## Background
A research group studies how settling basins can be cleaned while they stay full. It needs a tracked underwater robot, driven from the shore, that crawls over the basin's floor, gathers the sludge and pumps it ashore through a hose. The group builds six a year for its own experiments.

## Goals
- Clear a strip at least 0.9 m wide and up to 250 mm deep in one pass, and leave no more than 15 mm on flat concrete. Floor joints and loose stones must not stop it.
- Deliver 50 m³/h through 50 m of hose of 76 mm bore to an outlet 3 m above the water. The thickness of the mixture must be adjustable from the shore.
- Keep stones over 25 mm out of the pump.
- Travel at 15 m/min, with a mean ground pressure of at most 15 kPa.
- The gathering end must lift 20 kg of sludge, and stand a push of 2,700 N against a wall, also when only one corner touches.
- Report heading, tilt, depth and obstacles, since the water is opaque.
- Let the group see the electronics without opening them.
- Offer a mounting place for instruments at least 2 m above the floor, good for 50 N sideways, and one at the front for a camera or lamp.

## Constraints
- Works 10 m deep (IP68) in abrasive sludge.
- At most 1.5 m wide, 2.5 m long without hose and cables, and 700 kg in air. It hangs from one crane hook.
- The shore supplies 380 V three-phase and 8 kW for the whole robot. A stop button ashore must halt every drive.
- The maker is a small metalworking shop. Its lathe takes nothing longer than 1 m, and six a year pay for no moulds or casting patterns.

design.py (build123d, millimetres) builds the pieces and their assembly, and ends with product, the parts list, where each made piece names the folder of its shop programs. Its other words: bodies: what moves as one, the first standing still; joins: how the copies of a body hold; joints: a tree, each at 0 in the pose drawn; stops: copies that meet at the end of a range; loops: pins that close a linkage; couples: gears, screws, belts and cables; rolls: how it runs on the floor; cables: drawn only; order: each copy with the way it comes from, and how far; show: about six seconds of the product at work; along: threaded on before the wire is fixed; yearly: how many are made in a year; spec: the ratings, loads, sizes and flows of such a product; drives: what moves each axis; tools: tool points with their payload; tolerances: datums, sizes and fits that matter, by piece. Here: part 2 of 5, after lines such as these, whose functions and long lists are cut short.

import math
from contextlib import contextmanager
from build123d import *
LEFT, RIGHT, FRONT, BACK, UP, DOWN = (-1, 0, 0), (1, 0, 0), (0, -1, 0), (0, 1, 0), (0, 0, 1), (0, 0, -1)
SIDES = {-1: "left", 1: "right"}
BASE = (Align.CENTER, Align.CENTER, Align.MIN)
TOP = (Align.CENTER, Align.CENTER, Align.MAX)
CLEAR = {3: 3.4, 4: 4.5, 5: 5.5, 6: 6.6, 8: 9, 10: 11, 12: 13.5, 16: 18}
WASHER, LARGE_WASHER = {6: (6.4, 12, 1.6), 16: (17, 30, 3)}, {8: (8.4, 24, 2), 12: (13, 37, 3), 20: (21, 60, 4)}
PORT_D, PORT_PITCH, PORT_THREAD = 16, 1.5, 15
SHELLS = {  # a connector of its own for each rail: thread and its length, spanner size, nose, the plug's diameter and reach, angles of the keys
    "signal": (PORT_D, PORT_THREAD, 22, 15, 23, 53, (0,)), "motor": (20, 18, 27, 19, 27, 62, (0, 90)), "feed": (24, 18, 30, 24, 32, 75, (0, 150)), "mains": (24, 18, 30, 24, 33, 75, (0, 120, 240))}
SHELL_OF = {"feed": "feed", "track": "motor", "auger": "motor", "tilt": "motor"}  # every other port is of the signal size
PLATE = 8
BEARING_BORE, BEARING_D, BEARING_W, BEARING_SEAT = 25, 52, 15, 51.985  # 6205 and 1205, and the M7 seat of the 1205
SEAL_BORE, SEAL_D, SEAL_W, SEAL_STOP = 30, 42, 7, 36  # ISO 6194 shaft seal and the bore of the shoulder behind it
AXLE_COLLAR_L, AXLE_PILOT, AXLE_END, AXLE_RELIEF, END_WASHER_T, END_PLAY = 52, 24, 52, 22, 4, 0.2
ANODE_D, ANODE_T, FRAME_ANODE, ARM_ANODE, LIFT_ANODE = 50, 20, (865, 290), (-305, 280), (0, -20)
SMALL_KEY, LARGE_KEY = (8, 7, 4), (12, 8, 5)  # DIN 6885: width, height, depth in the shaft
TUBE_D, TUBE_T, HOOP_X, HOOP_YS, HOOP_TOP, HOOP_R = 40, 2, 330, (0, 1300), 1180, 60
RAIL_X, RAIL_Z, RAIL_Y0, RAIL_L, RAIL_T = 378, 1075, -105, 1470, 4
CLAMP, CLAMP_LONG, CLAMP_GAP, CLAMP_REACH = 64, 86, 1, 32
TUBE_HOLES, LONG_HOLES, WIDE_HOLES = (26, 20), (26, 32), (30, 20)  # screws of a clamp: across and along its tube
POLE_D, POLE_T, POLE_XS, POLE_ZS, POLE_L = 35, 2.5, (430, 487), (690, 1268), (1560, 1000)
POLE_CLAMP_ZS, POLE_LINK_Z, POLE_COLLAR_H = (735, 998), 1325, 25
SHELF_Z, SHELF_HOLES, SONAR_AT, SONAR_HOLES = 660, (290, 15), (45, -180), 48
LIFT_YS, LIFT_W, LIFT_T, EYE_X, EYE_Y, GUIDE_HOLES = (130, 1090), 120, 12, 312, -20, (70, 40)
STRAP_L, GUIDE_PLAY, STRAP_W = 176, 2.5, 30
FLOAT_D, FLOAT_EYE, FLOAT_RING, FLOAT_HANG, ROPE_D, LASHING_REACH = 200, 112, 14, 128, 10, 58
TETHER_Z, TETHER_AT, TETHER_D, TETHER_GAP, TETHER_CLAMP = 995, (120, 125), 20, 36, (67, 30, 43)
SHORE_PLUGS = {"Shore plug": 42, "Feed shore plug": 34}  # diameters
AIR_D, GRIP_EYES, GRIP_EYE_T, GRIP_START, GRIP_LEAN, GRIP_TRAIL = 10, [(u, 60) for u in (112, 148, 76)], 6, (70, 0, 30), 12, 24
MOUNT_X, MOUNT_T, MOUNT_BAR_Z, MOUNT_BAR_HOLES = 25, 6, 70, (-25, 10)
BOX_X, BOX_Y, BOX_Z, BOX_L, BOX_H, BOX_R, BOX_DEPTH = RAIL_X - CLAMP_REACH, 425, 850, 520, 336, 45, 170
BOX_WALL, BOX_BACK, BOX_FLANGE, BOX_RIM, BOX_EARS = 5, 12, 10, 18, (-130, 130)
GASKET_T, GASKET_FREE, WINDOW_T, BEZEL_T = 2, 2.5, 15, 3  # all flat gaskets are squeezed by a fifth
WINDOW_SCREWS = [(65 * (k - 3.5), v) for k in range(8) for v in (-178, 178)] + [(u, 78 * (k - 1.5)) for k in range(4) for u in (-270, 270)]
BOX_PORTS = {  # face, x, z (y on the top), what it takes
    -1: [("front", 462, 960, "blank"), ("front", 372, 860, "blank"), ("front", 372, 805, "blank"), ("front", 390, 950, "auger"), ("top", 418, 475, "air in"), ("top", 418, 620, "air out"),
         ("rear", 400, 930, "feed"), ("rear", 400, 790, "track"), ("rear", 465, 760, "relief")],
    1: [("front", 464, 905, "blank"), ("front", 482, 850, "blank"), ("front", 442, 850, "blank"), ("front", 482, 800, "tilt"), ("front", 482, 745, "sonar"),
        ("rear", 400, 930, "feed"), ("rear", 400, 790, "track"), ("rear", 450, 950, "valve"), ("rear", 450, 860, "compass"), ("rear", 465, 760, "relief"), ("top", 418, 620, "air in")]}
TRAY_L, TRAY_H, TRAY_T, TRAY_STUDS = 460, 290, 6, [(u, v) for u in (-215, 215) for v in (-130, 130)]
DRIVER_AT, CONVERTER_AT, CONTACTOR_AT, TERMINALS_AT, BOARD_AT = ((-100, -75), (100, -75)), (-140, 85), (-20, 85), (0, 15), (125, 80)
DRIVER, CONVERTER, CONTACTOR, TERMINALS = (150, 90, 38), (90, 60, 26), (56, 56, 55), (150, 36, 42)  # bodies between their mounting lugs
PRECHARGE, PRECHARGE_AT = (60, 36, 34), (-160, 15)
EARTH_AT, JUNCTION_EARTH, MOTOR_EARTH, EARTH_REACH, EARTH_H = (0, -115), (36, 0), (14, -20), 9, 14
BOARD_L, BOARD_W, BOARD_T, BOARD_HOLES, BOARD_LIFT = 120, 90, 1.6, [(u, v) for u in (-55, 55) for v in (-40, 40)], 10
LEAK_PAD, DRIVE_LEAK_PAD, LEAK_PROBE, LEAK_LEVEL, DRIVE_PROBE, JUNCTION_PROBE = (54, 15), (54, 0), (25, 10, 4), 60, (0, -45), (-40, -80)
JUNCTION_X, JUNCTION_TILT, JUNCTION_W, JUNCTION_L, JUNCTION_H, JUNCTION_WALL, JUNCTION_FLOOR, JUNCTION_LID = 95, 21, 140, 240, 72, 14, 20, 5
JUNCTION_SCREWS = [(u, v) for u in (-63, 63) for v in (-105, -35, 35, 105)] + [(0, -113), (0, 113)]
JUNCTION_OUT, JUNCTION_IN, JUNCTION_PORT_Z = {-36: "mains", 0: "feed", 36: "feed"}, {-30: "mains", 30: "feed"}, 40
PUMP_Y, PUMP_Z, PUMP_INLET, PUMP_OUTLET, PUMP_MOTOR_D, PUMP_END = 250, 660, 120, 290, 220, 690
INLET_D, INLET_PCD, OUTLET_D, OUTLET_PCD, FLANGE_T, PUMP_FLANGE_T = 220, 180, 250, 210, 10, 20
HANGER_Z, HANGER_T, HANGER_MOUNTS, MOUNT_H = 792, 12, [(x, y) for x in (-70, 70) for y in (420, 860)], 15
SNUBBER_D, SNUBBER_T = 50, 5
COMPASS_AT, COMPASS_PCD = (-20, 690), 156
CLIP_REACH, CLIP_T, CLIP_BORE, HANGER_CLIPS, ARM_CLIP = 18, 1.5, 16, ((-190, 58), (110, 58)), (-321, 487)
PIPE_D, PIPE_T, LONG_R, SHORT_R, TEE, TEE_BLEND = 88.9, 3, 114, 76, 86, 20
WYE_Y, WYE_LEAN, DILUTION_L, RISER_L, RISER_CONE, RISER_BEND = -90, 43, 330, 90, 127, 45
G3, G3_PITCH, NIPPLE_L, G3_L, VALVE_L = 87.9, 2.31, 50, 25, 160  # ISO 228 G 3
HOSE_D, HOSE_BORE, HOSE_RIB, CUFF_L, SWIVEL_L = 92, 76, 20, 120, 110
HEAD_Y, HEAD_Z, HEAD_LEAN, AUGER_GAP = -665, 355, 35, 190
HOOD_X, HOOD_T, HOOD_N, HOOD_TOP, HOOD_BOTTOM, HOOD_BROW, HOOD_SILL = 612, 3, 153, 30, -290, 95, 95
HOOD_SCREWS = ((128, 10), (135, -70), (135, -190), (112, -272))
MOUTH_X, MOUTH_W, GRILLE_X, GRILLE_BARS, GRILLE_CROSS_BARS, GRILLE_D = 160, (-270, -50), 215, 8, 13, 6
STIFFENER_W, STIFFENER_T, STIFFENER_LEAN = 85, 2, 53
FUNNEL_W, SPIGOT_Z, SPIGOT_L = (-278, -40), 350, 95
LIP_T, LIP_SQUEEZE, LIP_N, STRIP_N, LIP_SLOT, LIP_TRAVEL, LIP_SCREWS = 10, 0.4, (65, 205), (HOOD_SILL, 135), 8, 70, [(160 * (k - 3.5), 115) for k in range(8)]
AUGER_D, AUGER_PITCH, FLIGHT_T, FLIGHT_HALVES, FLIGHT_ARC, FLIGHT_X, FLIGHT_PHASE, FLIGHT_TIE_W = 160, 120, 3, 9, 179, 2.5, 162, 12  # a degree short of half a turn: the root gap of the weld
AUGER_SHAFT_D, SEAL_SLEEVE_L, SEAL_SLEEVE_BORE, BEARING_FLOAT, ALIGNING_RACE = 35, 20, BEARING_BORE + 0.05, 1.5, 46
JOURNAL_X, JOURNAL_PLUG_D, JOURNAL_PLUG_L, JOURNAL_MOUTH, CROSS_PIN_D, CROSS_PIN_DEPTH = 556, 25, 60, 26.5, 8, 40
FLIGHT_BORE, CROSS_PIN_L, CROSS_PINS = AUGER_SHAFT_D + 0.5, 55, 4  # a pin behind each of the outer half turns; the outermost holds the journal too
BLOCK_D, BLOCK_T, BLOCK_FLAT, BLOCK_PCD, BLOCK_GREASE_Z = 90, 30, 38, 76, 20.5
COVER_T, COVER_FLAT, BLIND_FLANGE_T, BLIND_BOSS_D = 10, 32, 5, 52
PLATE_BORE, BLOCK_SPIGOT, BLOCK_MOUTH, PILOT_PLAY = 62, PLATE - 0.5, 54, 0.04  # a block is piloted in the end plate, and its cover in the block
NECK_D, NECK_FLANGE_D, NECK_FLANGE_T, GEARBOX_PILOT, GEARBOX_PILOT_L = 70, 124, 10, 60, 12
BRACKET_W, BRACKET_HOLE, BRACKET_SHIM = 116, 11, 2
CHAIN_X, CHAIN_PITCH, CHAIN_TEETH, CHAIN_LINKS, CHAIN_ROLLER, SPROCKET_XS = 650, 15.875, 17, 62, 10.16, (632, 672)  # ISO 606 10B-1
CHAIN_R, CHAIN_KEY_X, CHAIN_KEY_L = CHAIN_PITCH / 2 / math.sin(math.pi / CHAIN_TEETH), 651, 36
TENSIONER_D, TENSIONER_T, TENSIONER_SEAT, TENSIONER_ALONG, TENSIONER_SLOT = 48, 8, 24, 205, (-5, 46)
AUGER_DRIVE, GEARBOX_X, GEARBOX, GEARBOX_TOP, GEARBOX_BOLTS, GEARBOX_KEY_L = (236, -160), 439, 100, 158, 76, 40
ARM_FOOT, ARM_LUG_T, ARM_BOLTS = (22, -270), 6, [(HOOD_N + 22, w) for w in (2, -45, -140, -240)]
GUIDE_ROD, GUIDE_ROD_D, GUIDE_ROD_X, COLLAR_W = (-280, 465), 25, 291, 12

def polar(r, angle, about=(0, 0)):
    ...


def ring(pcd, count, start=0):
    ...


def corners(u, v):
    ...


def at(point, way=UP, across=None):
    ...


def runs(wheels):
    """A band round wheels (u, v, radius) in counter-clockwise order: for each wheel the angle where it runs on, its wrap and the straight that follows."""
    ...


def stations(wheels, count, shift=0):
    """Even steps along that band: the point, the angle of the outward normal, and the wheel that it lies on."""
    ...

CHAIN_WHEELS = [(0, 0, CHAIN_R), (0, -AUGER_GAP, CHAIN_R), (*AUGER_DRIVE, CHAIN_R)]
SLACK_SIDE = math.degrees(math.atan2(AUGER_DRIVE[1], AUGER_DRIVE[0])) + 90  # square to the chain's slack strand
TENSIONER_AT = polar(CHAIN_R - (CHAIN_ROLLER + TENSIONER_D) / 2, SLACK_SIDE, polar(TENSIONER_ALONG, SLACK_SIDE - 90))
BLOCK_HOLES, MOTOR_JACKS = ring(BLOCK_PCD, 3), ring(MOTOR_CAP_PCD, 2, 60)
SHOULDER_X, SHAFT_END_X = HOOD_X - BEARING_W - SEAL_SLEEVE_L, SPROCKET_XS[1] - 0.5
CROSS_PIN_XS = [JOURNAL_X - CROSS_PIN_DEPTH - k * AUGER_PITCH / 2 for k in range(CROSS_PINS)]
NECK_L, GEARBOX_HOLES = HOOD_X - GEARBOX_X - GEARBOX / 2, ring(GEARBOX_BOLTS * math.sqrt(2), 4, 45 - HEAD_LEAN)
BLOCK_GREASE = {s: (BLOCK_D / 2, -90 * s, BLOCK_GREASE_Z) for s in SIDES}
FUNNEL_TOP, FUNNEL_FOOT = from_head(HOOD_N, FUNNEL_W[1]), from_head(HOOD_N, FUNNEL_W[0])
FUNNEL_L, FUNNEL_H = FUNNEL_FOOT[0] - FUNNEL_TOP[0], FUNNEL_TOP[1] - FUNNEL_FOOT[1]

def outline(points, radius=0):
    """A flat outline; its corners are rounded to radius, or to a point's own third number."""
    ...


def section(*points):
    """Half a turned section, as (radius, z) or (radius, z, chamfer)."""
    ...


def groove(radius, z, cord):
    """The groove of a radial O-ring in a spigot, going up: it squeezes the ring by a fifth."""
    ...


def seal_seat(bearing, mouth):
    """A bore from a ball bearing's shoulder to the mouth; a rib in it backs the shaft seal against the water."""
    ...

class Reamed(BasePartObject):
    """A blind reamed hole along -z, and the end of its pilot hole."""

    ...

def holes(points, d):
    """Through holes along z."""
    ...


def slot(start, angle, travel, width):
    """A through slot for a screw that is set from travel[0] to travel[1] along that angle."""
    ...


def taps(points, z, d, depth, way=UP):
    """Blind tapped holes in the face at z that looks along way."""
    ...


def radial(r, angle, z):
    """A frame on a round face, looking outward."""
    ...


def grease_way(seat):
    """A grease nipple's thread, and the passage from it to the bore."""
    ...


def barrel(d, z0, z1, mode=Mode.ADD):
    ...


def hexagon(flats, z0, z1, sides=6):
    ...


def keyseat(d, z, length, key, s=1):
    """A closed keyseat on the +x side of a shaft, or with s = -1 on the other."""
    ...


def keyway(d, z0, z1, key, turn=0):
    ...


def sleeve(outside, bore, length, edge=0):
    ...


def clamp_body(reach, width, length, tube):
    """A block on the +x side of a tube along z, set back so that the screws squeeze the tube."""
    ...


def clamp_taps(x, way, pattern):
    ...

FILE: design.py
def twin_block(span, tube):
    with BuildPart() as part:
        clamp_body(span - CLAMP_GAP, CLAMP, CLAMP, tube)
        holes([(span, 0)], POLE_D)
        clamp_taps(CLAMP_GAP, LEFT, TUBE_HOLES)
        clamp_taps(span - CLAMP_GAP, RIGHT, TUBE_HOLES)
    return part.part


def make_pole_block():
    return twin_block(POLE_XS[0] - HOOP_X, TUBE_D)


def make_pole_link():
    return twin_block(POLE_XS[1] - POLE_XS[0], POLE_D)


def collar(outside, bore, length):
    with BuildPart() as part:
        add(sleeve(outside, bore, length, 0.8))
        with Locations(at((0, 0, length / 2), RIGHT)):
            Cylinder(3, outside, align=BASE, mode=Mode.SUBTRACT)
    return part.part


def make_pole_collar():
    return collar(55, POLE_D + 0.2, POLE_COLLAR_H)


def make_rod_collar():
    return collar(44, GUIDE_ROD_D + 0.2, COLLAR_W)


def make_shelf():
    """Drawn in x and y; it passes round the pump's inlet bend."""
    half = [(200, -215, 25), (200, -80), (358, -62, 20), (358, -24, 4), (306, -24, 4), (306, 30), (142, 30), (142, -146, 20)]
    with BuildPart() as part:
        extrude(outline(half + [(-p[0], *p[1:]) for p in half[::-1]], 10), PLATE)
        holes(corners(*SHELF_HOLES), CLEAR[6])
        holes([(SONAR_AT[0] + s * SONAR_HOLES, SONAR_AT[1]) for s in SIDES], 6)
    return part.part


def make_lift_plate():
    with BuildPart() as part:
        with BuildSketch():
            RectangleRounded(2 * (RAIL_X + CLAMP_REACH), LIFT_W, 8)
            with Locations((-150, -5), (150, -5)):
                RectangleRounded(240, 60, 20, mode=Mode.SUBTRACT)
        extrude(amount=LIFT_T)
        holes([(s * RAIL_X + u, v) for s in SIDES for u, v in corners(*TUBE_HOLES)], CLEAR[6])
        holes([(s * EYE_X, EYE_Y) for s in SIDES], 17)
        holes([LIFT_ANODE, *[(s * GUIDE_HOLES[0], GUIDE_HOLES[1]) for s in SIDES]], 8)
    return part.part


STRAP_Y = PIPE_D / 2 + GUIDE_PLAY + STRAP_W / 2


def make_riser_guide():
    """A fork round the riser, which its strap shuts: it takes the hose's pull while the pump floats on its mounts; the riser is the origin."""
    row, half, end = LIFT_YS[0] + GUIDE_HOLES[1] - PUMP_Y, STRAP_L / 2, STRAP_Y + STRAP_W / 2
    with BuildPart() as part:
        extrude(outline([(-half, row - 16), (half, row - 16), (half, end), (-half, end)], 6), LIFT_T)
        slot((0, 0), 90, (0, end), PIPE_D + 2 * GUIDE_PLAY)
        holes([(s * GUIDE_HOLES[0], row) for s in SIDES], CLEAR[8])
        holes([(s * GUIDE_HOLES[0], STRAP_Y) for s in SIDES], 8)
    return part.part


def make_riser_strap():
    with BuildPart() as part:
        with BuildSketch():
            RectangleRounded(STRAP_L, STRAP_W, 6)
        extrude(amount=LIFT_T)
        holes([(s * GUIDE_HOLES[0], 0) for s in SIDES], CLEAR[8])
    return part.part


def make_tether_plate():
    """The grips of both tethers and of the purge line hang from it; the upright is the origin."""
    (u, v), half, r = TETHER_AT, TETHER_CLAMP[0] / 2 + 2, CLAMP / 2
    with BuildPart() as part:
        extrude(outline([(-r, -r, 4), (50, -r), (u + half + 14, v - 80), (u + half, v + 20), (u - half, v + 20), (r + 18, v - 55), (r + 6, r), (-r, r, 4)], 10), LIFT_T)
        holes(corners(*TUBE_HOLES), CLEAR[6])
        holes([TETHER_AT, *GRIP_EYES], 8)
    return part.part


def make_tether_clamp():
    """It only guides the tethers' slack. DIN 3015-3: both halves and the cover plate, drawn as one"""
    with BuildPart() as part:
        Box(*TETHER_CLAMP, align=BASE)
        holes([at((s * TETHER_GAP / 2, 0, TETHER_CLAMP[2] / 2), BACK) for s in SIDES], TETHER_D)
        holes([(0, 0)], CLEAR[8])
    return part.part


GRIP_MESH = Pos(*GRIP_START) * Rot(0, 90 - GRIP_LEAN, 0)


def grip_length(d):
    return 12 * d


def cable_grip(d):
    """A wire mesh that tightens on its cable as it is pulled; its eye lies on z = 0."""
    eye, throat = Vector(7, 0, GRIP_EYE_T / 2), (GRIP_MESH * Pos(d / 2 + 2.8, 0, 15)).position
    with BuildPart() as part:
        barrel(20, 0, GRIP_EYE_T)
        with Locations(at(eye, throat - eye)):
            Cylinder(2.5, (throat - eye).length, align=BASE)
        with Locations(GRIP_MESH):
            Cylinder(d / 2 + 1.5, grip_length(d), align=BASE)
            Cylinder(d / 2, grip_length(d), align=BASE, mode=Mode.SUBTRACT)
        barrel(CLEAR[8], 0, GRIP_EYE_T, Mode.SUBTRACT)
    return part.part


def make_tether_grip():
    return cable_grip(TETHER_D)


def make_air_grip():
    return cable_grip(AIR_D)


def make_float():
    """A foam ball with a seam round it; its eye, along y, is the origin, and the ball lies along z."""
    with BuildPart() as part:
        with Locations((0, 0, FLOAT_EYE)):
            Sphere(FLOAT_D / 2, rotation=(0, 90, 0))
            Cylinder(FLOAT_D / 2 + 3, 6, rotation=(0, 90, 0))
        Torus(FLOAT_RING, ROPE_D / 2, rotation=(90, 0, 0))
    return part.part


def make_lashing():
    """A rope round the hose, which runs along z, and through a float's eye on the +x side."""
    loop = [(0, 0, HOSE_D / 2 + 3), (LASHING_REACH, 0, ROPE_D)]
    arcs = [[polar(r, on + k * wrap / 2, (u, v)) for k in range(3)] for (u, v, r), (on, wrap, _) in zip(loop, runs(loop))]
    with BuildPart() as part:
        with BuildLine() as path:
            hose, eye = (ThreePointArc(*arc) for arc in arcs)
            Line(hose @ 1, eye @ 0)
            Line(eye @ 1, hose @ 0)
        with BuildSketch(Plane(origin=hose @ 0, z_dir=hose % 0)):
            Circle(ROPE_D / 2)
        sweep(path=path.line)
    return part.part


def make_sling_ferrule():
    return sleeve(19, 10, 50, 2)


def make_mount_plate():
    """An empty mount for a camera or lamp; the front rail is the origin."""
    with BuildPart() as part:
        extrude(outline([(-CLAMP_LONG / 2, -42), (CLAMP_LONG / 2, -42), (CLAMP_LONG / 2, MOUNT_BAR_Z + 13), (-CLAMP_LONG / 2, MOUNT_BAR_Z + 13)], 3), MOUNT_T)
        holes(corners(*LONG_HOLES[::-1]), CLEAR[6])
        holes([(u, MOUNT_BAR_Z) for u in MOUNT_BAR_HOLES], CLEAR[6])
    return part.part


def make_mount_bar():
    with BuildPart() as part:
        extrude(outline([(-CLAMP_LONG / 2, -13), (88, -13), (88, 13), (-CLAMP_LONG / 2, 13)], 3), LIFT_T)
        holes([(u, 0) for u in (*MOUNT_BAR_HOLES, 74)], 6)
    return part.part


# ---------------------------------------------------------------- boxes

def box_outline(grow):
    with BuildSketch() as sketch:
        RectangleRounded(BOX_L + 2 * grow, BOX_H + 2 * grow, BOX_R + grow)
    return sketch.sketch


def box_port(s, face, x, level):
    """A port on the outside of a box's wall, in the wall's coordinates."""
    if face == "top":
        return at((s * (level - BOX_Y), BOX_H / 2, x - BOX_X), BACK)
    way = s if face == "rear" else -s
    return at((way * BOX_L / 2, level - BOX_Z, x - BOX_X), (way, 0, 0))


def box_wall(s):
    with BuildPart() as part:
        extrude(box_outline(0), BOX_DEPTH)
        extrude(box_outline(-BOX_WALL), BOX_DEPTH, mode=Mode.SUBTRACT)
        for *port, use in BOX_PORTS[s]:
            with Locations(box_port(s, *port)):
                Cylinder(SHELLS[SHELL_OF.get(use, "signal")][0] / 2, 3 * BOX_WALL, mode=Mode.SUBTRACT)
    return part.part


def make_left_box_wall():
    return box_wall(-1)


def make_right_box_wall():
    return box_wall(1)


def make_box_back():
    """Its two ears hang from the side tube."""
    with BuildPart() as part:
        with BuildSketch():
            add(box_outline(6))
            with Locations(*[(u, RAIL_Z - BOX_Z + CLAMP / 2 + 6) for u in BOX_EARS]):
                RectangleRounded(CLAMP + 8, 120, 8, align=(Align.CENTER, Align.MAX))
        extrude(amount=BOX_BACK)
        holes([(ear + u, RAIL_Z - BOX_Z + v) for ear in BOX_EARS for v, u in corners(*TUBE_HOLES)], CLEAR[6])
    return part.part


def window_ring(thick, hole, opening=True):
    with BuildPart() as part:
        extrude(box_outline(BOX_RIM), thick)
        if opening:
            extrude(box_outline(-BOX_WALL), thick, mode=Mode.SUBTRACT)
        holes(WINDOW_SCREWS, hole)
    return part.part


def make_box_flange():
    return window_ring(BOX_FLANGE, 6)


def make_window_gasket():
    return window_ring(GASKET_FREE, CLEAR[6])


def make_window():
    return window_ring(WINDOW_T, 7, opening=False)


def make_window_bezel():
    return window_ring(BEZEL_T, CLEAR[6])


def lugs(size, centre=(0, 0)):
    return [(centre[0] + s * (size[0] / 2 + 7), centre[1]) for s in SIDES]


def make_tray():
    """Lies flat on the box's back, so that the water cools the drivers."""
    units = [(DRIVER, DRIVER_AT[0]), (DRIVER, DRIVER_AT[1]), (CONVERTER, CONVERTER_AT), (CONTACTOR, CONTACTOR_AT), (PRECHARGE, PRECHARGE_AT), (TERMINALS, TERMINALS_AT)]
    with BuildPart() as part:
        with BuildSketch():
            RectangleRounded(TRAY_L, TRAY_H, 12)
            with Locations((BOARD_AT[0], BOARD_AT[1] - 25)):
                RectangleRounded(BOARD_L - 54, 150, 12, mode=Mode.SUBTRACT)
        extrude(amount=TRAY_T)
        holes(TRAY_STUDS, 8.5)
        holes([EARTH_AT], 26)
        holes([p for unit in units for p in lugs(*unit)], 4)
        holes([(BOARD_AT[0] + u, BOARD_AT[1] + v) for u, v in BOARD_HOLES], 3)
    return part.part


def make_controller_board():
    with BuildPart() as part:
        with BuildSketch():
            RectangleRounded(BOARD_L, BOARD_W, 3)
        extrude(amount=BOARD_T)
        holes(BOARD_HOLES, 3.2)
    return part.part


def unit_case(size, ribs):
    """An electrical unit with two mounting lugs."""
    length, width, high = size
    with BuildPart() as part:
        Box(length, width, high, align=BASE)
        Box(length + 28, min(width, 30), 4.5, align=BASE)
        with Locations((0, 0, high)), GridLocations(length / (ribs + 1), 0, ribs, 1):
            Box(1.5, width, 6, mode=Mode.SUBTRACT)
        holes(lugs(size), CLEAR[4])
    return part.part


def make_motor_driver():
    return unit_case(DRIVER, 2)


def make_converter():
    return unit_case(CONVERTER, 6)


def make_contactor():
    return unit_case(CONTACTOR, 2)


def make_precharge_relay():
    return unit_case(PRECHARGE, 3)


def make_terminal_block():
    return unit_case(TERMINALS, 10)


def make_leak_probe():
    with BuildPart() as part:
        Box(*LEAK_PROBE, align=BASE)
    return part.part


def junction_outline(inset):
    with BuildSketch() as sketch:
        RectangleRounded(JUNCTION_W - 2 * inset, JUNCTION_L - 2 * inset, 12 if inset else 5)
    return sketch.sketch


JUNCTION_PORTS = [(at((u, way * JUNCTION_L / 2, JUNCTION_PORT_Z), (0, way, 0)), shell) for way, row in ((-1, JUNCTION_OUT), (1, JUNCTION_IN)) for u, shell in row.items()]

JUNCTION_LUGS = [(v, u) for u, v in lugs(TERMINALS)]


def make_junction_box():
    with BuildPart() as part:
        extrude(junction_outline(0), JUNCTION_H)
        extrude(Pos(0, 0, JUNCTION_FLOOR) * junction_outline(JUNCTION_WALL), JUNCTION_H, mode=Mode.SUBTRACT)
        for where, shell in JUNCTION_PORTS:
            with Locations(where):
                Cylinder(SHELLS[shell][0] / 2, 2 * JUNCTION_WALL + 2, mode=Mode.SUBTRACT)
        taps(JUNCTION_SCREWS, JUNCTION_H, 5, 12)
        taps(JUNCTION_LUGS, JUNCTION_FLOOR, 4, 8)
        taps([JUNCTION_EARTH], JUNCTION_FLOOR, 6, 13)
        taps(corners(*TUBE_HOLES[::-1]), 0, 6, 13, DOWN)
    return part.part


def make_junction_gasket():
    with BuildPart() as part:
        extrude(junction_outline(0), GASKET_FREE)
        extrude(junction_outline(JUNCTION_WALL), GASKET_FREE, mode=Mode.SUBTRACT)
        holes(JUNCTION_SCREWS, CLEAR[5])
    return part.part


def make_junction_lid():
    with BuildPart() as part:
        extrude(junction_outline(0), JUNCTION_LID)
        holes(JUNCTION_SCREWS, CLEAR[5])
    return part.part


def socket(shell):
    """Bulkhead half of an underwater connector, with its keys."""
    d, length, flats, nose, _, _, keys = SHELLS[shell]
    with BuildPart() as part:
        barrel(d, -length, 0)
        add(hexagon(flats, 0, 8))
        barrel(nose, 8, 22)
        with Locations(*[Location((*polar(nose / 2, angle), 8), angle) for angle in keys]):
            Box(2, 2, 14, align=BASE)
    return part.part


def plug(shell):
    """Moulded on its cable, with a locking sleeve."""
    _, _, _, nose, d, reach, keys = SHELLS[shell]
    with BuildPart() as part:
        revolve(section((nose / 2, 8), (d / 2, 8), (d / 2, 30), (d / 2 - 1.5, 34), (d / 2 - 1.5, reach), (0, reach), (0, 22), (nose / 2, 22)), Axis.Z)
        with Locations(*[Location((*polar(nose / 2, angle), 8), angle) for angle in keys]):
            Box(2.2, 2.2, 14, align=BASE, mode=Mode.SUBTRACT)
    return part.part


def make_socket():
    return socket("signal")


def make_plug():
    return plug("signal")


def make_motor_socket():
    return socket("motor")


def make_motor_plug():
    return plug("motor")


def make_feed_socket():
    return socket("feed")


def make_feed_plug():
    return plug("feed")


def make_mains_socket():
    return socket("mains")


def make_mains_plug():
    return plug("mains")


def shore_plug(d):
    """Joins a tether to the drum of the shore cabinet; z = 0 is where the cable enters."""
    with BuildPart() as part:
        revolve(section((0, 0), (14, 0), (d / 2 - 2, 50), (d / 2, 50), (d / 2, 95, 1.5), (d / 2 - 5, 95), (d / 2 - 5, 80), (0, 80)), Axis.Z)
    return part.part


def make_shore_plug():
    return shore_plug(SHORE_PLUGS["Shore plug"])


def make_feed_shore_plug():
    return shore_plug(SHORE_PLUGS["Feed shore plug"])


def make_air_coupling():
    """Ends the purge line; z = 0 is where the tube enters."""
    with BuildPart() as part:
        revolve(section((3, 0), (8, 0), (8, 20), (12, 20), (12, 55, 1.5), (3, 55)), Axis.Z)
    return part.part


def make_cable_clip():
    """Its screw stands on z; the cable runs along x."""
    r = CLIP_BORE / 2
    with BuildPart() as part:
        with BuildSketch(Plane.YZ):
            with Locations((CLIP_REACH, r + CLIP_T)):
                Circle(r + CLIP_T)
            with Locations((-8, 0)):
                Rectangle(CLIP_REACH + 8, 2 * CLIP_T, align=Align.MIN)
            with Locations((CLIP_REACH, r + CLIP_T)):
                Circle(r, mode=Mode.SUBTRACT)
        extrude(amount=8, both=True)
        holes([(0, 0)], CLEAR[6])
    return part.part


def make_earth_lug():
    """Ring terminal with its barrel bent up."""
    with BuildPart() as part:
        barrel(12, 0, 1)
        Box(EARTH_REACH, 4, 1, align=(Align.MIN, Align.CENTER, Align.MIN))
        with Locations((EARTH_REACH, 0, 0)):
            Cylinder(2.5, EARTH_H, align=BASE)
        holes([(0, 0)], 6.4)
    return part.part


def make_blanking_plug():
    with BuildPart() as part:
        barrel(PORT_D, -PORT_THREAD, 0)
        add(hexagon(24, 0, 7))
    return part.part


def make_air_fitting():
    """A non-return valve lies between its two bores."""
    with BuildPart() as part:
        barrel(PORT_D, -PORT_THREAD, 0)
        add(hexagon(19, 0, 8))
        barrel(18, 8, 32)
        barrel(6, -PORT_THREAD, 0, Mode.SUBTRACT)
        barrel(6, 8, 32, Mode.SUBTRACT)
    return part.part


def make_relief_valve():
    """Lets the purge air out as the robot is hoisted, or if the shore's regulator fails."""
    with BuildPart() as part:
        barrel(PORT_D, -PORT_THREAD, 0)
        add(hexagon(22, 0, 8))
        barrel(20, 8, 26)
        barrel(9, -PORT_THREAD, 6, Mode.SUBTRACT)
        holes([at((0, 0, 16), RIGHT)], 6)
    return part.part


def make_sonar():
    with BuildPart() as part:
        Box(2 * SONAR_HOLES + 22, 62, 14, align=BASE)
        revolve(section((0, 14), (31, 14), (31, 44), (29.5, 44), (29.5, 47), (30.5, 47), (30.5, 78, 4), (0, 78)), Axis.Z)
        holes([(s * SONAR_HOLES, 0) for s in SIDES], CLEAR[6])
    return part.part


def make_compass():
    with BuildPart() as part:
        revolve(section((0, 0), (88, 0), (88, 10), (65, 10), (65, 130), (68, 130), (68, 142), (65, 142), (65, 260, 5), (0, 260)), Axis.Z)
        holes(ring(COMPASS_PCD, 4, 45), CLEAR[6])
    return part.part


def make_lifting_eye():
    """DIN 580 M16."""
    with BuildPart() as part:
        barrel(16, -27, 0)
        barrel(35, 0, 13)
        with Locations(at((0, 0, 30.5), BACK)):
            Torus(24.5, 7)
    return part.part


# ---------------------------------------------------------------- pump and pipes
# The pump's axis is z, toward its motor; its outlet points along +y.

PUMP_BOSSES = [(-x, HANGER_Z - MOUNT_H - PUMP_Z, y - PUMP_Y) for x, y in HANGER_MOUNTS]
PUMP_BEARING_ZS, PUMP_SHAFT = (125, 610), 40


def make_pump_casing():
    neck = Plane(origin=(0, 0, 0), x_dir=RIGHT, z_dir=BACK)
    with BuildPart() as part:
        with BuildSketch(Plane.XZ):
            add(outline([(0, -PUMP_INLET, 0), (INLET_D / 2, -PUMP_INLET, 0), (INLET_D / 2, PUMP_FLANGE_T - PUMP_INLET, 0), (64, PUMP_FLANGE_T - PUMP_INLET, 0), (64, -76, 8), (158, -76, 3), (158, -58, 0),
                         (185, -58, 24), (185, 58, 40), (125, 58, 0), (0, 58, 0)]))
        revolve(axis=Axis.Z)
        with BuildSketch(neck):
            Circle(56)
        extrude(amount=PUMP_OUTLET)
        with BuildSketch(neck.offset(PUMP_OUTLET)):
            Circle(OUTLET_D / 2)
        extrude(amount=-PUMP_FLANGE_T)
        with Locations(*[(*p, -76) for p in ring(282, 12)]):
            Cylinder(9, 11, align=TOP)  # cover screws
        with Locations(*[(*p, -82) for p in ring(282, 12)]):
            Cylinder(5, 6, align=TOP, mode=Mode.SUBTRACT)
        revolve(section((0, -PUMP_INLET), (45, -PUMP_INLET), (45, -40), (168, -40, 18), (168, 40, 18), (PUMP_SHAFT / 2 + 1, 40), (PUMP_SHAFT / 2 + 1, 58), (0, 58)), Axis.Z, mode=Mode.SUBTRACT)
        with BuildSketch(neck.offset(100)):
            Circle(39)
        extrude(amount=PUMP_OUTLET, mode=Mode.SUBTRACT)
        with Locations(*[(*p, -PUMP_INLET) for p in ring(INLET_PCD, 8, 22.5)]):
            Cylinder(8, PUMP_FLANGE_T, align=BASE, mode=Mode.SUBTRACT)
        with Locations(*[at((u, PUMP_OUTLET, v), BACK) for u, v in ring(OUTLET_PCD, 8, 22.5)]):
            Cylinder(CLEAR[16] / 2, PUMP_FLANGE_T, align=TOP, mode=Mode.SUBTRACT)
    return part.part


def make_pump_housing():
    """Oil chamber, bearing seats and motor shell."""
    r, (front, rear) = PUMP_MOTOR_D / 2, PUMP_BEARING_ZS
    with BuildPart() as part:
        revolve(section((PUMP_SHAFT / 2 + 1, 58), (122, 58), (122, 130), (r, 135), (r, 630), (120, 630), (120, 650), (r - 10, 650), (r - 10, PUMP_END, 15), (0, PUMP_END), (0, rear + 30), (40, rear + 30), (40, rear),
                        (r - 10, rear), (r - 10, front + 23), (40, front + 23), (40, front), (PUMP_SHAFT / 2 + 1, front), (PUMP_SHAFT / 2 + 1, front - 10), (r - 10, front - 10), (r - 10, 68), (PUMP_SHAFT / 2 + 1, 68)), Axis.Z)
        with Locations(*[at(p, BACK) for p in PUMP_BOSSES]):
            Cylinder(22, 30, align=TOP)
            Cylinder(14, 42, align=TOP)
            Cylinder(6, 24, align=TOP, mode=Mode.SUBTRACT)
        with Locations((0, 50, PUMP_END)):
            Cylinder(17, 40, align=BASE)  # cable entry
    return part.part


def make_pump_stator():
    with BuildPart() as part:
        revolve(section((62, 215), (88, 215, 8), (88, 260), (PUMP_MOTOR_D / 2 - 10, 260), (PUMP_MOTOR_D / 2 - 10, 500), (88, 500), (88, 545, 8), (62, 545)), Axis.Z)
    return part.part


def make_pump_bearing():
    return sleeve(80, PUMP_SHAFT + 0.06, 23)


def make_pump_seal():
    return sleeve(62, PUMP_SHAFT + 0.06, 40)


def make_pump_rotor():
    """Shaft, squirrel cage and a three-vane open impeller."""
    with BuildPart() as part:
        barrel(PUMP_SHAFT, 15, PUMP_BEARING_ZS[1] + 23)
        barrel(123, 260, 500)
        barrel(50, PUMP_BEARING_ZS[0] + 23.1, PUMP_BEARING_ZS[1] - 0.1)
        barrel(260, 26, 37)
        with BuildSketch(Plane.XY.offset(-36)):
            with PolarLocations(0, 3):
                SlotArc(Edge.make_three_point_arc(polar(52, 0), polar(88, 52), polar(122, 90)), 10)
        extrude(amount=62)
    return part.part


def make_rubber_mount():
    """Half of a centre-bonded mount; its neck enters the hanger plate at z = 0."""
    with BuildPart() as part:
        revolve(section((6.25, -HANGER_T / 2), (10, -HANGER_T / 2), (10, 0), (22, 0), (22, MOUNT_H, 2), (6.25, MOUNT_H)), Axis.Z)
    return part.part


def make_snubbing_washer():
    """Covers the whole top of a rubber mount."""
    return sleeve(SNUBBER_D, 13, SNUBBER_T)


def flange(d, pcd, bore, thick):
    with BuildPart() as part:
        barrel(d, 0, thick)
        holes([(0, 0)], bore)
        holes(ring(pcd, 8, 22.5), CLEAR[16])
    return part.part


def make_inlet_flange():
    return flange(INLET_D, INLET_PCD, 83, FLANGE_T)


def make_inlet_gasket():
    return flange(INLET_D, INLET_PCD, 92, GASKET_FREE)


def make_outlet_flange():
    return flange(OUTLET_D, OUTLET_PCD, 125, FLANGE_T)


def make_outlet_gasket():
    return flange(OUTLET_D, OUTLET_PCD, 125, GASKET_FREE)


def pipe(length):
    return sleeve(PIPE_D, PIPE_D - 2 * PIPE_T, length)


INLET_L = PUMP_Y - PUMP_INLET - GASKET_T - FLANGE_T - WYE_Y - LONG_R


def make_inlet_pipe():
    return pipe(INLET_L)


def make_dilution_pipe():
    return pipe(DILUTION_L)


def make_riser_pipe():
    return pipe(RISER_L)


def bend(radius, angle, outside=PIPE_D, bore=PIPE_D - 2 * PIPE_T):
    """Starts along +z and turns toward +x."""
    with BuildPart() as part:
        with BuildSketch():
            Circle(outside / 2)
            Circle(bore / 2, mode=Mode.SUBTRACT)
        revolve(axis=Axis((radius, 0, 0), BACK), revolution_arc=angle)
    return part.part


def bend_end(radius, angle):
    return Pos(radius, 0, 0) * Rot(0, angle, 0) * Pos(-radius, 0, 0)


def make_long_elbow():
    return bend(LONG_R, 90)


def make_short_elbow():
    return bend(SHORT_R, 90)


def make_riser_elbow():
    return bend(LONG_R, RISER_BEND)


def make_tee():
    """The run lies along z, the branch along +x."""
    with BuildPart() as part:
        Cylinder(PIPE_D / 2, 2 * TEE, rotation=(0, 0, 180))
        with Locations(at((0, 0, 0), RIGHT)):
            Cylinder(PIPE_D / 2 - 0.5, TEE, align=BASE)
        fillet([edge for edge in part.edges() if edge.geom_type not in (GeomType.LINE, GeomType.CIRCLE)], TEE_BLEND)
        with Locations(at((0, 0, 0), RIGHT)):
            Cylinder(PIPE_D / 2 - PIPE_T - 0.5, TEE, align=BASE, mode=Mode.SUBTRACT)
        holes([(0, 0)], PIPE_D - 2 * PIPE_T)
    return part.part


def make_riser_cone():
    r, wide = PIPE_D / 2, 141.3 / 2
    with BuildPart() as part:
        revolve(section((wide - PIPE_T, 0), (wide, 0), (wide, 14), (r, RISER_CONE - 10), (r, RISER_CONE), (r - PIPE_T, RISER_CONE), (r - PIPE_T, RISER_CONE - 10), (wide - PIPE_T, 14)), Axis.Z)
    return part.part


def make_weld_nipple():
    with BuildPart() as part:
        barrel(PIPE_D, 0, NIPPLE_L - G3_L)
        barrel(G3, NIPPLE_L - G3_L, NIPPLE_L)
        holes([(0, 0)], 78)
    return part.part


def valve_body(neck):
    """Full-bore ball valve along z, its stem along +x; the ball's centre is the origin."""
    half = VALVE_L / 2
    with BuildPart() as part:
        revolve(section((0, -half + 24), (52, -half + 24), (52, -50), (64, -50, 2), (64, -40), (61, -40), (61, 36), (50, half - 24), (0, half - 24)), Axis.Z)
        add(hexagon(100, -half, 24 - half, 8))
        add(hexagon(100, half - 24, half, 8))
        with Locations(at((0, 0, 0), RIGHT)):
            Cylinder(18, neck, align=BASE)
            Cylinder(9.03, neck, align=BASE, mode=Mode.SUBTRACT)
        Sphere(55.1, mode=Mode.SUBTRACT)
        holes([(0, 0)], HOSE_BORE)
        barrel(G3, -half, G3_L - half, Mode.SUBTRACT)
        barrel(G3, half - G3_L, half, Mode.SUBTRACT)
    return part.part


def valve_ball(stem):
    Sphere(55)
    with Locations(at((0, 0, 0), RIGHT)):
        Cylinder(9, stem, align=BASE)
    holes([(0, 0)], HOSE_BORE)


def make_hand_valve():
    return valve_body(78)


def make_hand_valve_ball():
    """Ball, stem, lever and its nut."""
    with BuildPart() as part:
        valve_ball(98)
        with Locations((82, 0, 95)):
            Box(5, 28, 226)
        with Locations(at((84.5, 0, 0), RIGHT)):
            add(hexagon(24, 0, 10))
    return part.part


def make_lever_grip():
    with BuildPart() as part:
        with Locations((82, 0, 124)):
            Box(11, 35, 176)
        fillet(part.edges().filter_by(Axis.Z), 3)
        with Locations((82, 0, 95)):
            Box(5, 28, 226, mode=Mode.SUBTRACT)
    return part.part


def make_dilution_valve():
    return valve_body(78)


def make_dilution_ball():
    with BuildPart() as part:
        valve_ball(110)
    return part.part


def make_valve_actuator():
    with BuildPart() as part:
        with Locations((78, 0, 0)):
            Box(95, 100, 130, align=(Align.MIN, Align.CENTER, Align.CENTER))
        fillet(part.edges().filter_by(Axis.X), 18)
        with Locations(at((78, 0, 0), RIGHT)):
            Cylinder(9.03, 32.1, align=BASE, mode=Mode.SUBTRACT)
    return part.part


def make_strainer():
    """Clear-water intake."""
    with BuildPart() as part:
        barrel(G3, -G3_L, 0)
        add(hexagon(96, 0, 14, 8))
        barrel(90, 14, 120)
        barrel(78, -G3_L, 116, Mode.SUBTRACT)
        with Locations(*[Pos(0, 0, 66) * Rot(0, 0, 30 * k) for k in range(6)]):
            Box(100, 8, 80, mode=Mode.SUBTRACT)
    return part.part


def make_hose_elbow():
    """Male thread at one end, hose tail at the other."""
    with BuildPart() as part:
        add(bend(SHORT_R, 90, bore=68))
        barrel(G3, -G3_L - 6, 0)
        barrel(68, -G3_L - 6, 0, Mode.SUBTRACT)
        with Locations(bend_end(SHORT_R, 90)):
            add(sleeve(HOSE_BORE, 68, SPIGOT_L - 10))
    return part.part


def make_hose_cuff():
    """One end of the suction hose: a smooth cuff, then ribs."""
    r = HOSE_D / 2
    ribs = [p for k in range(3) for p in ((r, CUFF_L - (2.5 - k) * HOSE_RIB), (r - 4, CUFF_L - (2 - k) * HOSE_RIB))]
    with BuildPart() as part:
        revolve(section((HOSE_BORE / 2, 0), (r - 2, 0), (r - 2, CUFF_L - 3 * HOSE_RIB), *ribs, (HOSE_BORE / 2, CUFF_L)), Axis.Z)
    return part.part


def make_hose_clamp():
    with BuildPart() as part:
        barrel(HOSE_D - 1, 0, 22)
        with Locations(at((HOSE_D / 2 + 3, 0, 11), BACK)):
            Cylinder(6, 44)
        holes([(0, 0)], HOSE_D - 4)
    return part.part


def make_swivel_body():
    """A collar at each end of its race, and the plug through which the balls were filled."""
    with BuildPart() as part:
        add(hexagon(104, 0, 26))
        revolve(section((0, 26), (52, 26), (52, 40), (59, 40, 3), (59, 52, 1), (56, 52), (56, 76), (59, 76, 1), (59, SWIVEL_L - 22, 3), (0, SWIVEL_L - 22)), Axis.Z)
        with Locations(radial(54, 120, 64)):
            add(hexagon(12, 0, 8))
        barrel(G3, 0, G3_L, Mode.SUBTRACT)
        holes([(0, 0)], 70)
        barrel(84.06, 44, SWIVEL_L, Mode.SUBTRACT)
        barrel(98, 58, 70, Mode.SUBTRACT)
    return part.part


def make_swivel_spindle():
    with BuildPart() as part:
        barrel(84, 44.1, SWIVEL_L)
        barrel(97.8, 58.1, 69.9)
        add(hexagon(104, SWIVEL_L - 20, SWIVEL_L))
        barrel(HOSE_BORE, SWIVEL_L, SWIVEL_L + 100)
        holes([(0, 0)], 68)
    return part.part


def make_hose_ferrule():
    with BuildPart() as part:
        add(hexagon(102, 0, 100, 10))
        holes([(0, 0)], HOSE_D)
    return part.part


HOSE_PATH = [(0, 75, 75), (-35, 300, 155), (-50, 700, 85), (-50, 1030, -40), (-50, 1335, -205), (-60, 1480, -500), (-190, 1570, -810), (-390, 1600, -1090), (-640, 1610, -1270), (-920, 1610, -1297)]  # from the swivel's tail


def hose_line():
    return Edge.make_spline([Vector(p) for p in HOSE_PATH], tangents=[Vector(0, *polar(1, 90 - RISER_BEND)), Vector(LEFT)], scale=False)


def make_discharge_hose():
    """The first length of the ribbed hose that leads ashore; it leaves the swivel up and rearward. Ashore it lies on the floor; in the basin its floats hold it up, clear of the tracks."""
    path = hose_line()
    start = path.tangent_at(0)
    count = 2 * round(path.length / HOSE_RIB)
    planes = [Plane(origin=(0, 0, 0), x_dir=RIGHT, z_dir=start)]
    for k in range(count + 1):
        way, across = path.tangent_at(k / count), planes[-1].x_dir
        planes.append(Plane(origin=path.position_at(k / count), x_dir=across - way * way.dot(across), z_dir=way))
    ribs = [Edge.make_circle(HOSE_D / 2 - 5 * (k > 0 and k % 2 == 0), plane) for k, plane in enumerate(planes)]
    bore = [Edge.make_circle(HOSE_BORE / 2, plane) for plane in [*planes[:2], *planes[3:-1:3], planes[-1]]]
    rings = ribs + bore[::-1]
    with BuildPart() as part:
        add(Solid(Shell([Face.make_surface_from_curves(a, b) for a, b in zip(rings, rings[1:] + rings[:1])])))
    return part.part


# ---------------------------------------------------------------- head

def make_hood():
    """Drawn in x, n and w."""
    n, t = HOOD_N, HOOD_T
    shape = [(HOOD_BROW, HOOD_TOP, 0), (n, HOOD_TOP, 2 * t + 1), (n, HOOD_BOTTOM, 2 * t + 1), (HOOD_SILL, HOOD_BOTTOM, 0), (HOOD_SILL, HOOD_BOTTOM + t, 0), (n - t, HOOD_BOTTOM + t, t + 1), (n - t, HOOD_TOP - t, t + 1), (HOOD_BROW, HOOD_TOP - t, 0)]
    with BuildPart() as part:
        extrude(Plane.YZ * outline(shape), HOOD_X, both=True)
        with BuildSketch(Plane.XZ.offset(-n)):
            with Locations((0, sum(MOUTH_W) / 2)):
                RectangleRounded(2 * MOUTH_X, MOUTH_W[1] - MOUTH_W[0], 10)
        extrude(amount=t, mode=Mode.SUBTRACT)
        with Locations(*[(*p, HOOD_BOTTOM) for p in LIP_SCREWS]):
            Cylinder(CLEAR[6] / 2, t, align=BASE, mode=Mode.SUBTRACT)
    return part.part


def make_hood_rib():
    n, top, bottom = HOOD_N - HOOD_T, HOOD_TOP - HOOD_T, HOOD_BOTTOM + HOOD_T
    with BuildPart() as part:
        extrude(outline([(HOOD_BROW, top, 0), (n, top, 6), (n, bottom, 6), (HOOD_BROW, bottom, 0), (HOOD_BROW, bottom + 30), (n - 30, bottom + 45), (n - 30, top - 45), (HOOD_BROW, top - 30)], 5), PLATE)
        holes(HOOD_SCREWS, 8)
    return part.part


def make_hood_stiffener():
    """Closes the corner under the hood's brow to a box, which bears the twist when one end of the head meets a wall."""
    with BuildPart() as part:
        Box(2 * (HOOD_X - PLATE), STIFFENER_W, STIFFENER_T, align=(Align.CENTER, Align.MIN, Align.MIN))
        holes([(s * (HOOD_X - 40), 12) for s in SIDES], 8)  # to flood and drain it
    return part.part


def make_arm_lug():
    """Welded across the hood's back from bend to bend; an arm is bolted to its side; drawn in n and w."""
    with BuildPart() as part:
        extrude(outline([(HOOD_N, ARM_FOOT[0], 0), (HOOD_N, HOOD_BOTTOM + 8, 0), (HOOD_N + 40, ARM_FOOT[1] + 12), (HOOD_N + 40, ARM_FOOT[0] - 3)], 8), ARM_LUG_T)
        holes(ARM_BOLTS, CLEAR[10])
    return part.part


def make_grille_bar():
    with BuildPart() as part:
        Cylinder(GRILLE_D / 2, 2 * GRILLE_X)
    return part.part


def make_grille_cross_bar():
    """Lies across the grille's bars and closes their slots to a mesh; both its ends reach past the mouth."""
    with BuildPart() as part:
        Cylinder(GRILLE_D / 2, MOUTH_W[1] - MOUTH_W[0] + 2 * GRILLE_D)
    return part.part


def make_funnel():
    """Roof and back of the suction chamber; their inside corner is the origin."""
    t = HOOD_T
    with BuildPart() as part:
        extrude(Plane.YZ * outline([(-FUNNEL_L, 0, 0), (0, 0, t + 1), (0, -FUNNEL_H, 0), (t, -FUNNEL_H, 0), (t, t, 2 * t + 1), (-FUNNEL_L, t, 0)]), MOUTH_X + 15, both=True)
        holes([at((0, 0, SPIGOT_Z - FUNNEL_TOP[1]), BACK)], HOSE_BORE - 2 * PIPE_T)
    return part.part


def make_funnel_cheek():
    with BuildPart() as part:
        extrude(outline([(-FUNNEL_L, 0, 0), (0, -FUNNEL_H, 0), (0, 0, HOOD_T + 1)]), HOOD_T)
    return part.part


def make_suction_spigot():
    return sleeve(HOSE_BORE, HOSE_BORE - 2 * PIPE_T, SPIGOT_L)


def lip_outline(n0, n1):
    return outline([(4 - HOOD_X, n0), (HOOD_X - 4, n0), (HOOD_X - 4, n1), (4 - HOOD_X, n1)], 2)


def make_scraper_lip():
    """A rubber blade under the hood's sill, which folds back over a stone or a floor joint. It is drawn back for the crane; for work it is slid out in its slots, until it is level with the flights, and clamped."""
    with BuildPart() as part:
        extrude(lip_outline(*LIP_N), LIP_T)
        for screw in LIP_SCREWS:
            slot(screw, 90, (0.9, LIP_TRAVEL - 0.9), LIP_SLOT)
    return part.part


def make_lip_strip():
    """Clamps the lip to the sill, and ends where the sill does: with the head down it stands higher than the lower auger's shaft."""
    with BuildPart() as part:
        extrude(lip_outline(*STRIP_N), PLATE)
        holes(LIP_SCREWS, CLEAR[6])
    return part.part


def make_gearbox_bracket():
    """Steadies the gearbox's inboard face and takes its torque. It locates nothing: wide holes and shims take up the welded hood's tolerance; drawn in n and w."""
    square = [polar(BRACKET_W / math.sqrt(2), angle - HEAD_LEAN, AUGER_DRIVE) for angle in (-45, 45, 135)]
    with BuildPart() as part:
        extrude(outline([(HOOD_N, -80, 0), (HOOD_N, -265, 0), *square], 8), PLATE)
        holes([AUGER_DRIVE], 64)
        holes([(AUGER_DRIVE[0] + u, AUGER_DRIVE[1] + v) for u, v in GEARBOX_HOLES], BRACKET_HOLE)
    return part.part


def make_bracket_shim():
    """Made up at assembly, to fill the gap at its own bolt."""
    return sleeve(LARGE_WASHER[8][1], CLEAR[8], BRACKET_SHIM)


def end_plate(ear, shafts):
    """Drawn in n and w; the blocks' pilots sit in its H8 bores."""
    with BuildPart() as part:
        extrude(outline([(HOOD_N, HOOD_TOP), (HOOD_BROW + 3, HOOD_TOP), (-12, 50), (-BLOCK_FLAT, 26), (-BLOCK_FLAT, -232), (15, HOOD_BOTTOM - 5), (HOOD_N, HOOD_BOTTOM - 5), *ear], 6), PLATE)
        holes(shafts, PLATE_BORE)
        holes([(n + u, w + v) for n, w in shafts for u, v in BLOCK_HOLES], CLEAR[6])
        holes(HOOD_SCREWS, CLEAR[8])
        if ear:
            slot(TENSIONER_AT, SLACK_SIDE, TENSIONER_SLOT, CLEAR[12])
    return part.part


def make_left_end_plate():
    return end_plate([], [wheel[:2] for wheel in CHAIN_WHEELS[:2]])


def make_right_end_plate():
    n, w = AUGER_DRIVE
    return end_plate([(n + 50, w - 35, 30), (n + 50, w + 38, 30), (*polar(TENSIONER_SLOT[1] + 28, SLACK_SIDE, TENSIONER_AT), 30), (HOOD_N, -45, 20)], [wheel[:2] for wheel in CHAIN_WHEELS])


def block_face(seat_d):
    """The section from a bearing's seat to the rim: the land of the cover's O-ring, the pilot for the end plate, and the face that bears on the plate at z = 0."""
    pilot = (PLATE_BORE - PILOT_PLAY) / 2
    return (seat_d / 2, 1), (BLOCK_MOUTH / 2, 0), (BLOCK_MOUTH / 2, -BLOCK_SPIGOT, 0.6), (pilot, -BLOCK_SPIGOT, 0.6), (pilot, 0), (BLOCK_D / 2, 0, 0.5)


def block(s, seat_d, depth):
    """The room between its seals is filled with grease through a nipple; the seal sleeves are bedded in sealant."""
    with BuildPart() as part:
        revolve(section(*block_face(seat_d), (BLOCK_D / 2, BLOCK_T, 1.5), *seal_seat(depth, BLOCK_T)[::-1], (seat_d / 2, depth)), Axis.Z)
        with Locations((-BLOCK_FLAT, 0, 0)):
            Box(20, BLOCK_D, 3 * BLOCK_T, align=(Align.MAX, Align.CENTER, Align.CENTER), mode=Mode.SUBTRACT)
        taps(BLOCK_HOLES, 0, 6, 15, DOWN)
        grease_way(BLOCK_GREASE[s])
    return part.part


def make_bearing_block():
    """On the right: it locates its shaft."""
    return block(1, BEARING_SEAT, BEARING_W)


def make_floating_block():
    """On the left: the outer ring slides in its G7 seat, and takes up the welded hood's tolerance."""
    return block(-1, BEARING_D + 0.03, BEARING_W + 2 * BEARING_FLOAT)


def make_gearbox_neck():
    """Carries the drive shaft's bearing at one end and the gearbox's pilot at the other, so that the two stand in line whatever the hood does; z = 0 bears on the end plate."""
    bore, head, flange = GEARBOX_PILOT / 2, BLOCK_T - 5, NECK_L - NECK_FLANGE_T
    with BuildPart() as part:
        revolve(section(*block_face(BEARING_SEAT), (BLOCK_D / 2, head), (NECK_D / 2, head), (NECK_D / 2, flange), (NECK_FLANGE_D / 2, flange, 1), (NECK_FLANGE_D / 2, NECK_L, 1), (bore, NECK_L, 1),
                        (bore, head + 5), (SEAL_D / 2, head + 5), (SEAL_D / 2, BEARING_W), (BEARING_SEAT / 2, BEARING_W)), Axis.Z)
        taps(BLOCK_HOLES, 0, 6, 15, DOWN)
        with Locations(*[(u, -v, flange) for u, v in GEARBOX_HOLES]):
            Cylinder(CLEAR[8] / 2, NECK_FLANGE_T, align=BASE, mode=Mode.SUBTRACT)
    return part.part


def cover(*crown):
    """Three-cornered. Its pilot enters the block's mouth with an O-ring, and holds the outer ring; z = 0 bears on the end plate, and crown is the section from its rim inward."""
    r, nose = (BLOCK_MOUTH - PILOT_PLAY) / 2, END_PLAY - PLATE
    with BuildPart() as part:
        revolve(section((SEAL_D / 2, nose), (r, nose, 0.5), *groove(r, -PLATE / 2, 2), (r, 0), (BLOCK_D / 2, 0, 0.5), *crown), Axis.Z)
        with PolarLocations(COVER_FLAT, 3, 60):
            Box(20, BLOCK_D, 3 * COVER_T, align=(Align.MIN, Align.CENTER, Align.CENTER), mode=Mode.SUBTRACT)
        holes(BLOCK_HOLES, CLEAR[6])
    return part.part


def make_blind_cover():
    return cover((BLOCK_D / 2, BLIND_FLANGE_T, 0.8), (BLIND_BOSS_D / 2, BLIND_FLANGE_T), (BLIND_BOSS_D / 2, COVER_T, 1.5), (0, COVER_T), (0, 0), (SEAL_D / 2, 0))


def make_seal_cover():
    return cover((BLOCK_D / 2, COVER_T, 0.8), *seal_seat(-2, COVER_T)[:0:-1])


def make_seal_sleeve(stock=0):
    """Hardened and ground track of a shaft seal, on either side of a bearing."""
    return sleeve(SEAL_BORE + 2 * stock, SEAL_SLEEVE_BORE - 2 * stock, SEAL_SLEEVE_L, 0.5 + stock)


JOURNAL_R = BEARING_BORE / 2 + 0.005  # k6 under sleeves and inner rings


def journal_end(d, shoulder_x, origin):
    """The section of a driven end, from the shoulder of a shaft of diameter d; it is f7 beyond the bearing."""
    free = BEARING_BORE / 2 - 0.015
    shoulder, ring_end, end = (x - origin for x in (shoulder_x, HOOD_X, SHAFT_END_X))
    return (d / 2, shoulder, 0.5), (JOURNAL_R, shoulder), (JOURNAL_R, ring_end), (free, ring_end + 2), (free, end, 1), (0, end)


def pin_hole(z):
    with Locations(at((0, 0, z), RIGHT)):
        Cylinder(CROSS_PIN_D / 2, 2 * AUGER_SHAFT_D, mode=Mode.SUBTRACT)

def make_auger_shaft():
    """Solid bar, quenched and tempered, which takes no weld. It is reamed H7 for its journals and pins, and plain between the innermost pins; z = 0 is its middle."""
    sink = (JOURNAL_MOUTH - JOURNAL_PLUG_D) / 2
    with BuildPart() as part:
        Cylinder(AUGER_SHAFT_D / 2, 2 * JOURNAL_X)
        with Locations(*[at((0, 0, s * JOURNAL_X), (0, 0, s), BACK) for s in SIDES]):
            Reamed(JOURNAL_PLUG_D, JOURNAL_PLUG_L + 2)
            Cone(JOURNAL_PLUG_D / 2, JOURNAL_MOUTH / 2, sink, align=TOP, mode=Mode.SUBTRACT)
        for s in SIDES:
            for x in CROSS_PIN_XS:
                pin_hole(s * x)
    return part.part


def journal_plug():
    """The section of a journal's p6 plug, as thick as its bearing seat. It is chilled, shrunk into the shaft and pinned; z = 0 butts against the shaft's end."""
    plug = JOURNAL_PLUG_D / 2 + 0.012
    return (0, -JOURNAL_PLUG_L), (plug, -JOURNAL_PLUG_L, 1), (plug, 0), (AUGER_SHAFT_D / 2, 0, 0.3)


def make_plain_journal():
    shoulder, end = SHOULDER_X - BEARING_FLOAT - JOURNAL_X, HOOD_X - JOURNAL_X
    with BuildPart() as part:
        revolve(section(*journal_plug(), (AUGER_SHAFT_D / 2, shoulder, 0.5), (JOURNAL_R, shoulder), (JOURNAL_R, end, 1), (0, end)), Axis.Z)
        pin_hole(-CROSS_PIN_DEPTH)
    return part.part


def make_driven_journal():
    with BuildPart() as part:
        revolve(section(*journal_plug(), *journal_end(AUGER_SHAFT_D, SHOULDER_X, JOURNAL_X)), Axis.Z)
        pin_hole(-CROSS_PIN_DEPTH)
        keyseat(BEARING_BORE, CHAIN_KEY_X - JOURNAL_X, CHAIN_KEY_L, SMALL_KEY)
        taps([(0, 0)], SHAFT_END_X - JOURNAL_X, 8, 20)
    return part.part


def make_auger_drive_shaft():
    """z = 0 is the middle of the gearbox."""
    face = GEARBOX / 2 + 3
    with BuildPart() as part:
        revolve(section((0, -10), (12.48, -10, 1), (12.48, face), (SEAL_BORE / 2, face, 0.5), *journal_end(SEAL_BORE, HOOD_X - BEARING_W, GEARBOX_X)), Axis.Z)
        keyseat(25, GEARBOX_KEY_L / 2, GEARBOX_KEY_L, SMALL_KEY)
        keyseat(BEARING_BORE, CHAIN_KEY_X - GEARBOX_X, CHAIN_KEY_L, SMALL_KEY)
        taps([(0, 0)], SHAFT_END_X - GEARBOX_X, 8, 20)
    return part.part


def flight_rise(r):
    """Half the flight's thickness along the axis at radius r."""
    return FLIGHT_T / 2 * math.hypot(1, AUGER_PITCH / (2 * math.pi * r))


def flight(lefthand):
    """Half a turn of flighting, rising along z from the +x side."""
    radii = [FLIGHT_BORE / 2, 24, 33, 46, 62, AUGER_D / 2]
    with BuildPart() as part:
        with BuildSketch(Plane.XZ):
            with BuildLine():
                upper = Spline([(r, flight_rise(r)) for r in radii])
                lower = Spline([(r, -flight_rise(r)) for r in radii])
                Line(upper @ 0, lower @ 0)
                Line(upper @ 1, lower @ 1)
            make_face()
        sweep(path=Edge.make_helix(AUGER_PITCH, AUGER_PITCH * FLIGHT_ARC / 360, AUGER_D / 4, lefthand=lefthand), is_frenet=True)
    return part.part


def make_left_flight():
    return flight(True)


def make_right_flight():
    return flight(False)


def make_flight_tie():
    """Both hands butt against it in the middle of the auger; x runs out from the shaft's axis."""
    with BuildPart() as part:
        with BuildSketch():
            with Locations(((FLIGHT_BORE + AUGER_D) / 4, 0)):
                RectangleRounded((AUGER_D - FLIGHT_BORE) / 2, FLIGHT_TIE_W, 1)
        extrude(amount=FLIGHT_T)
    return part.part


def make_chain_sprocket():
    length, middle = SPROCKET_XS[1] - SPROCKET_XS[0], CHAIN_X - SPROCKET_XS[0]
    with BuildPart() as part:
        with BuildSketch(Plane.XY.offset(middle - 4.5)):
            Circle(CHAIN_R + 5)
            with PolarLocations(CHAIN_R, CHAIN_TEETH):
                Circle(CHAIN_ROLLER / 2 + 0.3, mode=Mode.SUBTRACT)
                Polygon((0, -5.2), (8, -8), (8, 8), (0, 5.2), align=None, mode=Mode.SUBTRACT)
        extrude(amount=9)
        barrel(48, 0, length)
        holes([(0, 0)], BEARING_BORE + 0.04)
        keyway(BEARING_BORE, 0, length, SMALL_KEY)
    return part.part


def make_chain():
    """Drawn in n and w."""
    pins = [point for point, _, _ in stations(CHAIN_WHEELS, CHAIN_LINKS)]
    with BuildPart() as part:
        for first, z in ((0, 4.9), (0, -6.5), (1, 6.5), (1, -8.1)):
            with BuildSketch(Plane.XY.offset(z)):
                for a, b in list(zip(pins, pins[1:] + pins[:1]))[first::2]:
                    SlotCenterPoint(((a[0] + b[0]) / 2, (a[1] + b[1]) / 2), b, 13.5 - first)
            extrude(amount=1.6)
        with Locations(*pins):
            Cylinder(CHAIN_ROLLER / 2, 9.8)
            Cylinder(2.5, 19)
    return part.part


def make_tensioner_post():
    """Clamped in the slot of the right end plate."""
    seat = CHAIN_X - TENSIONER_T / 2 - END_PLAY - HOOD_X - PLATE
    with BuildPart() as part:
        revolve(section((CLEAR[12] / 2, 0), (18, 0, 0.5), (18, seat, 0.5), (TENSIONER_SEAT / 2 - 0.05, seat), (TENSIONER_SEAT / 2 - 0.05, seat + TENSIONER_T + 2 * END_PLAY, 0.5), (CLEAR[12] / 2, seat + TENSIONER_T + 2 * END_PLAY)), Axis.Z)
    return part.part


def make_tensioner_disc():
    """A roller that turns on its post, between the chain's plates; its slot takes up more than a half link."""
    return sleeve(TENSIONER_D, TENSIONER_SEAT, TENSIONER_T, 0.8)
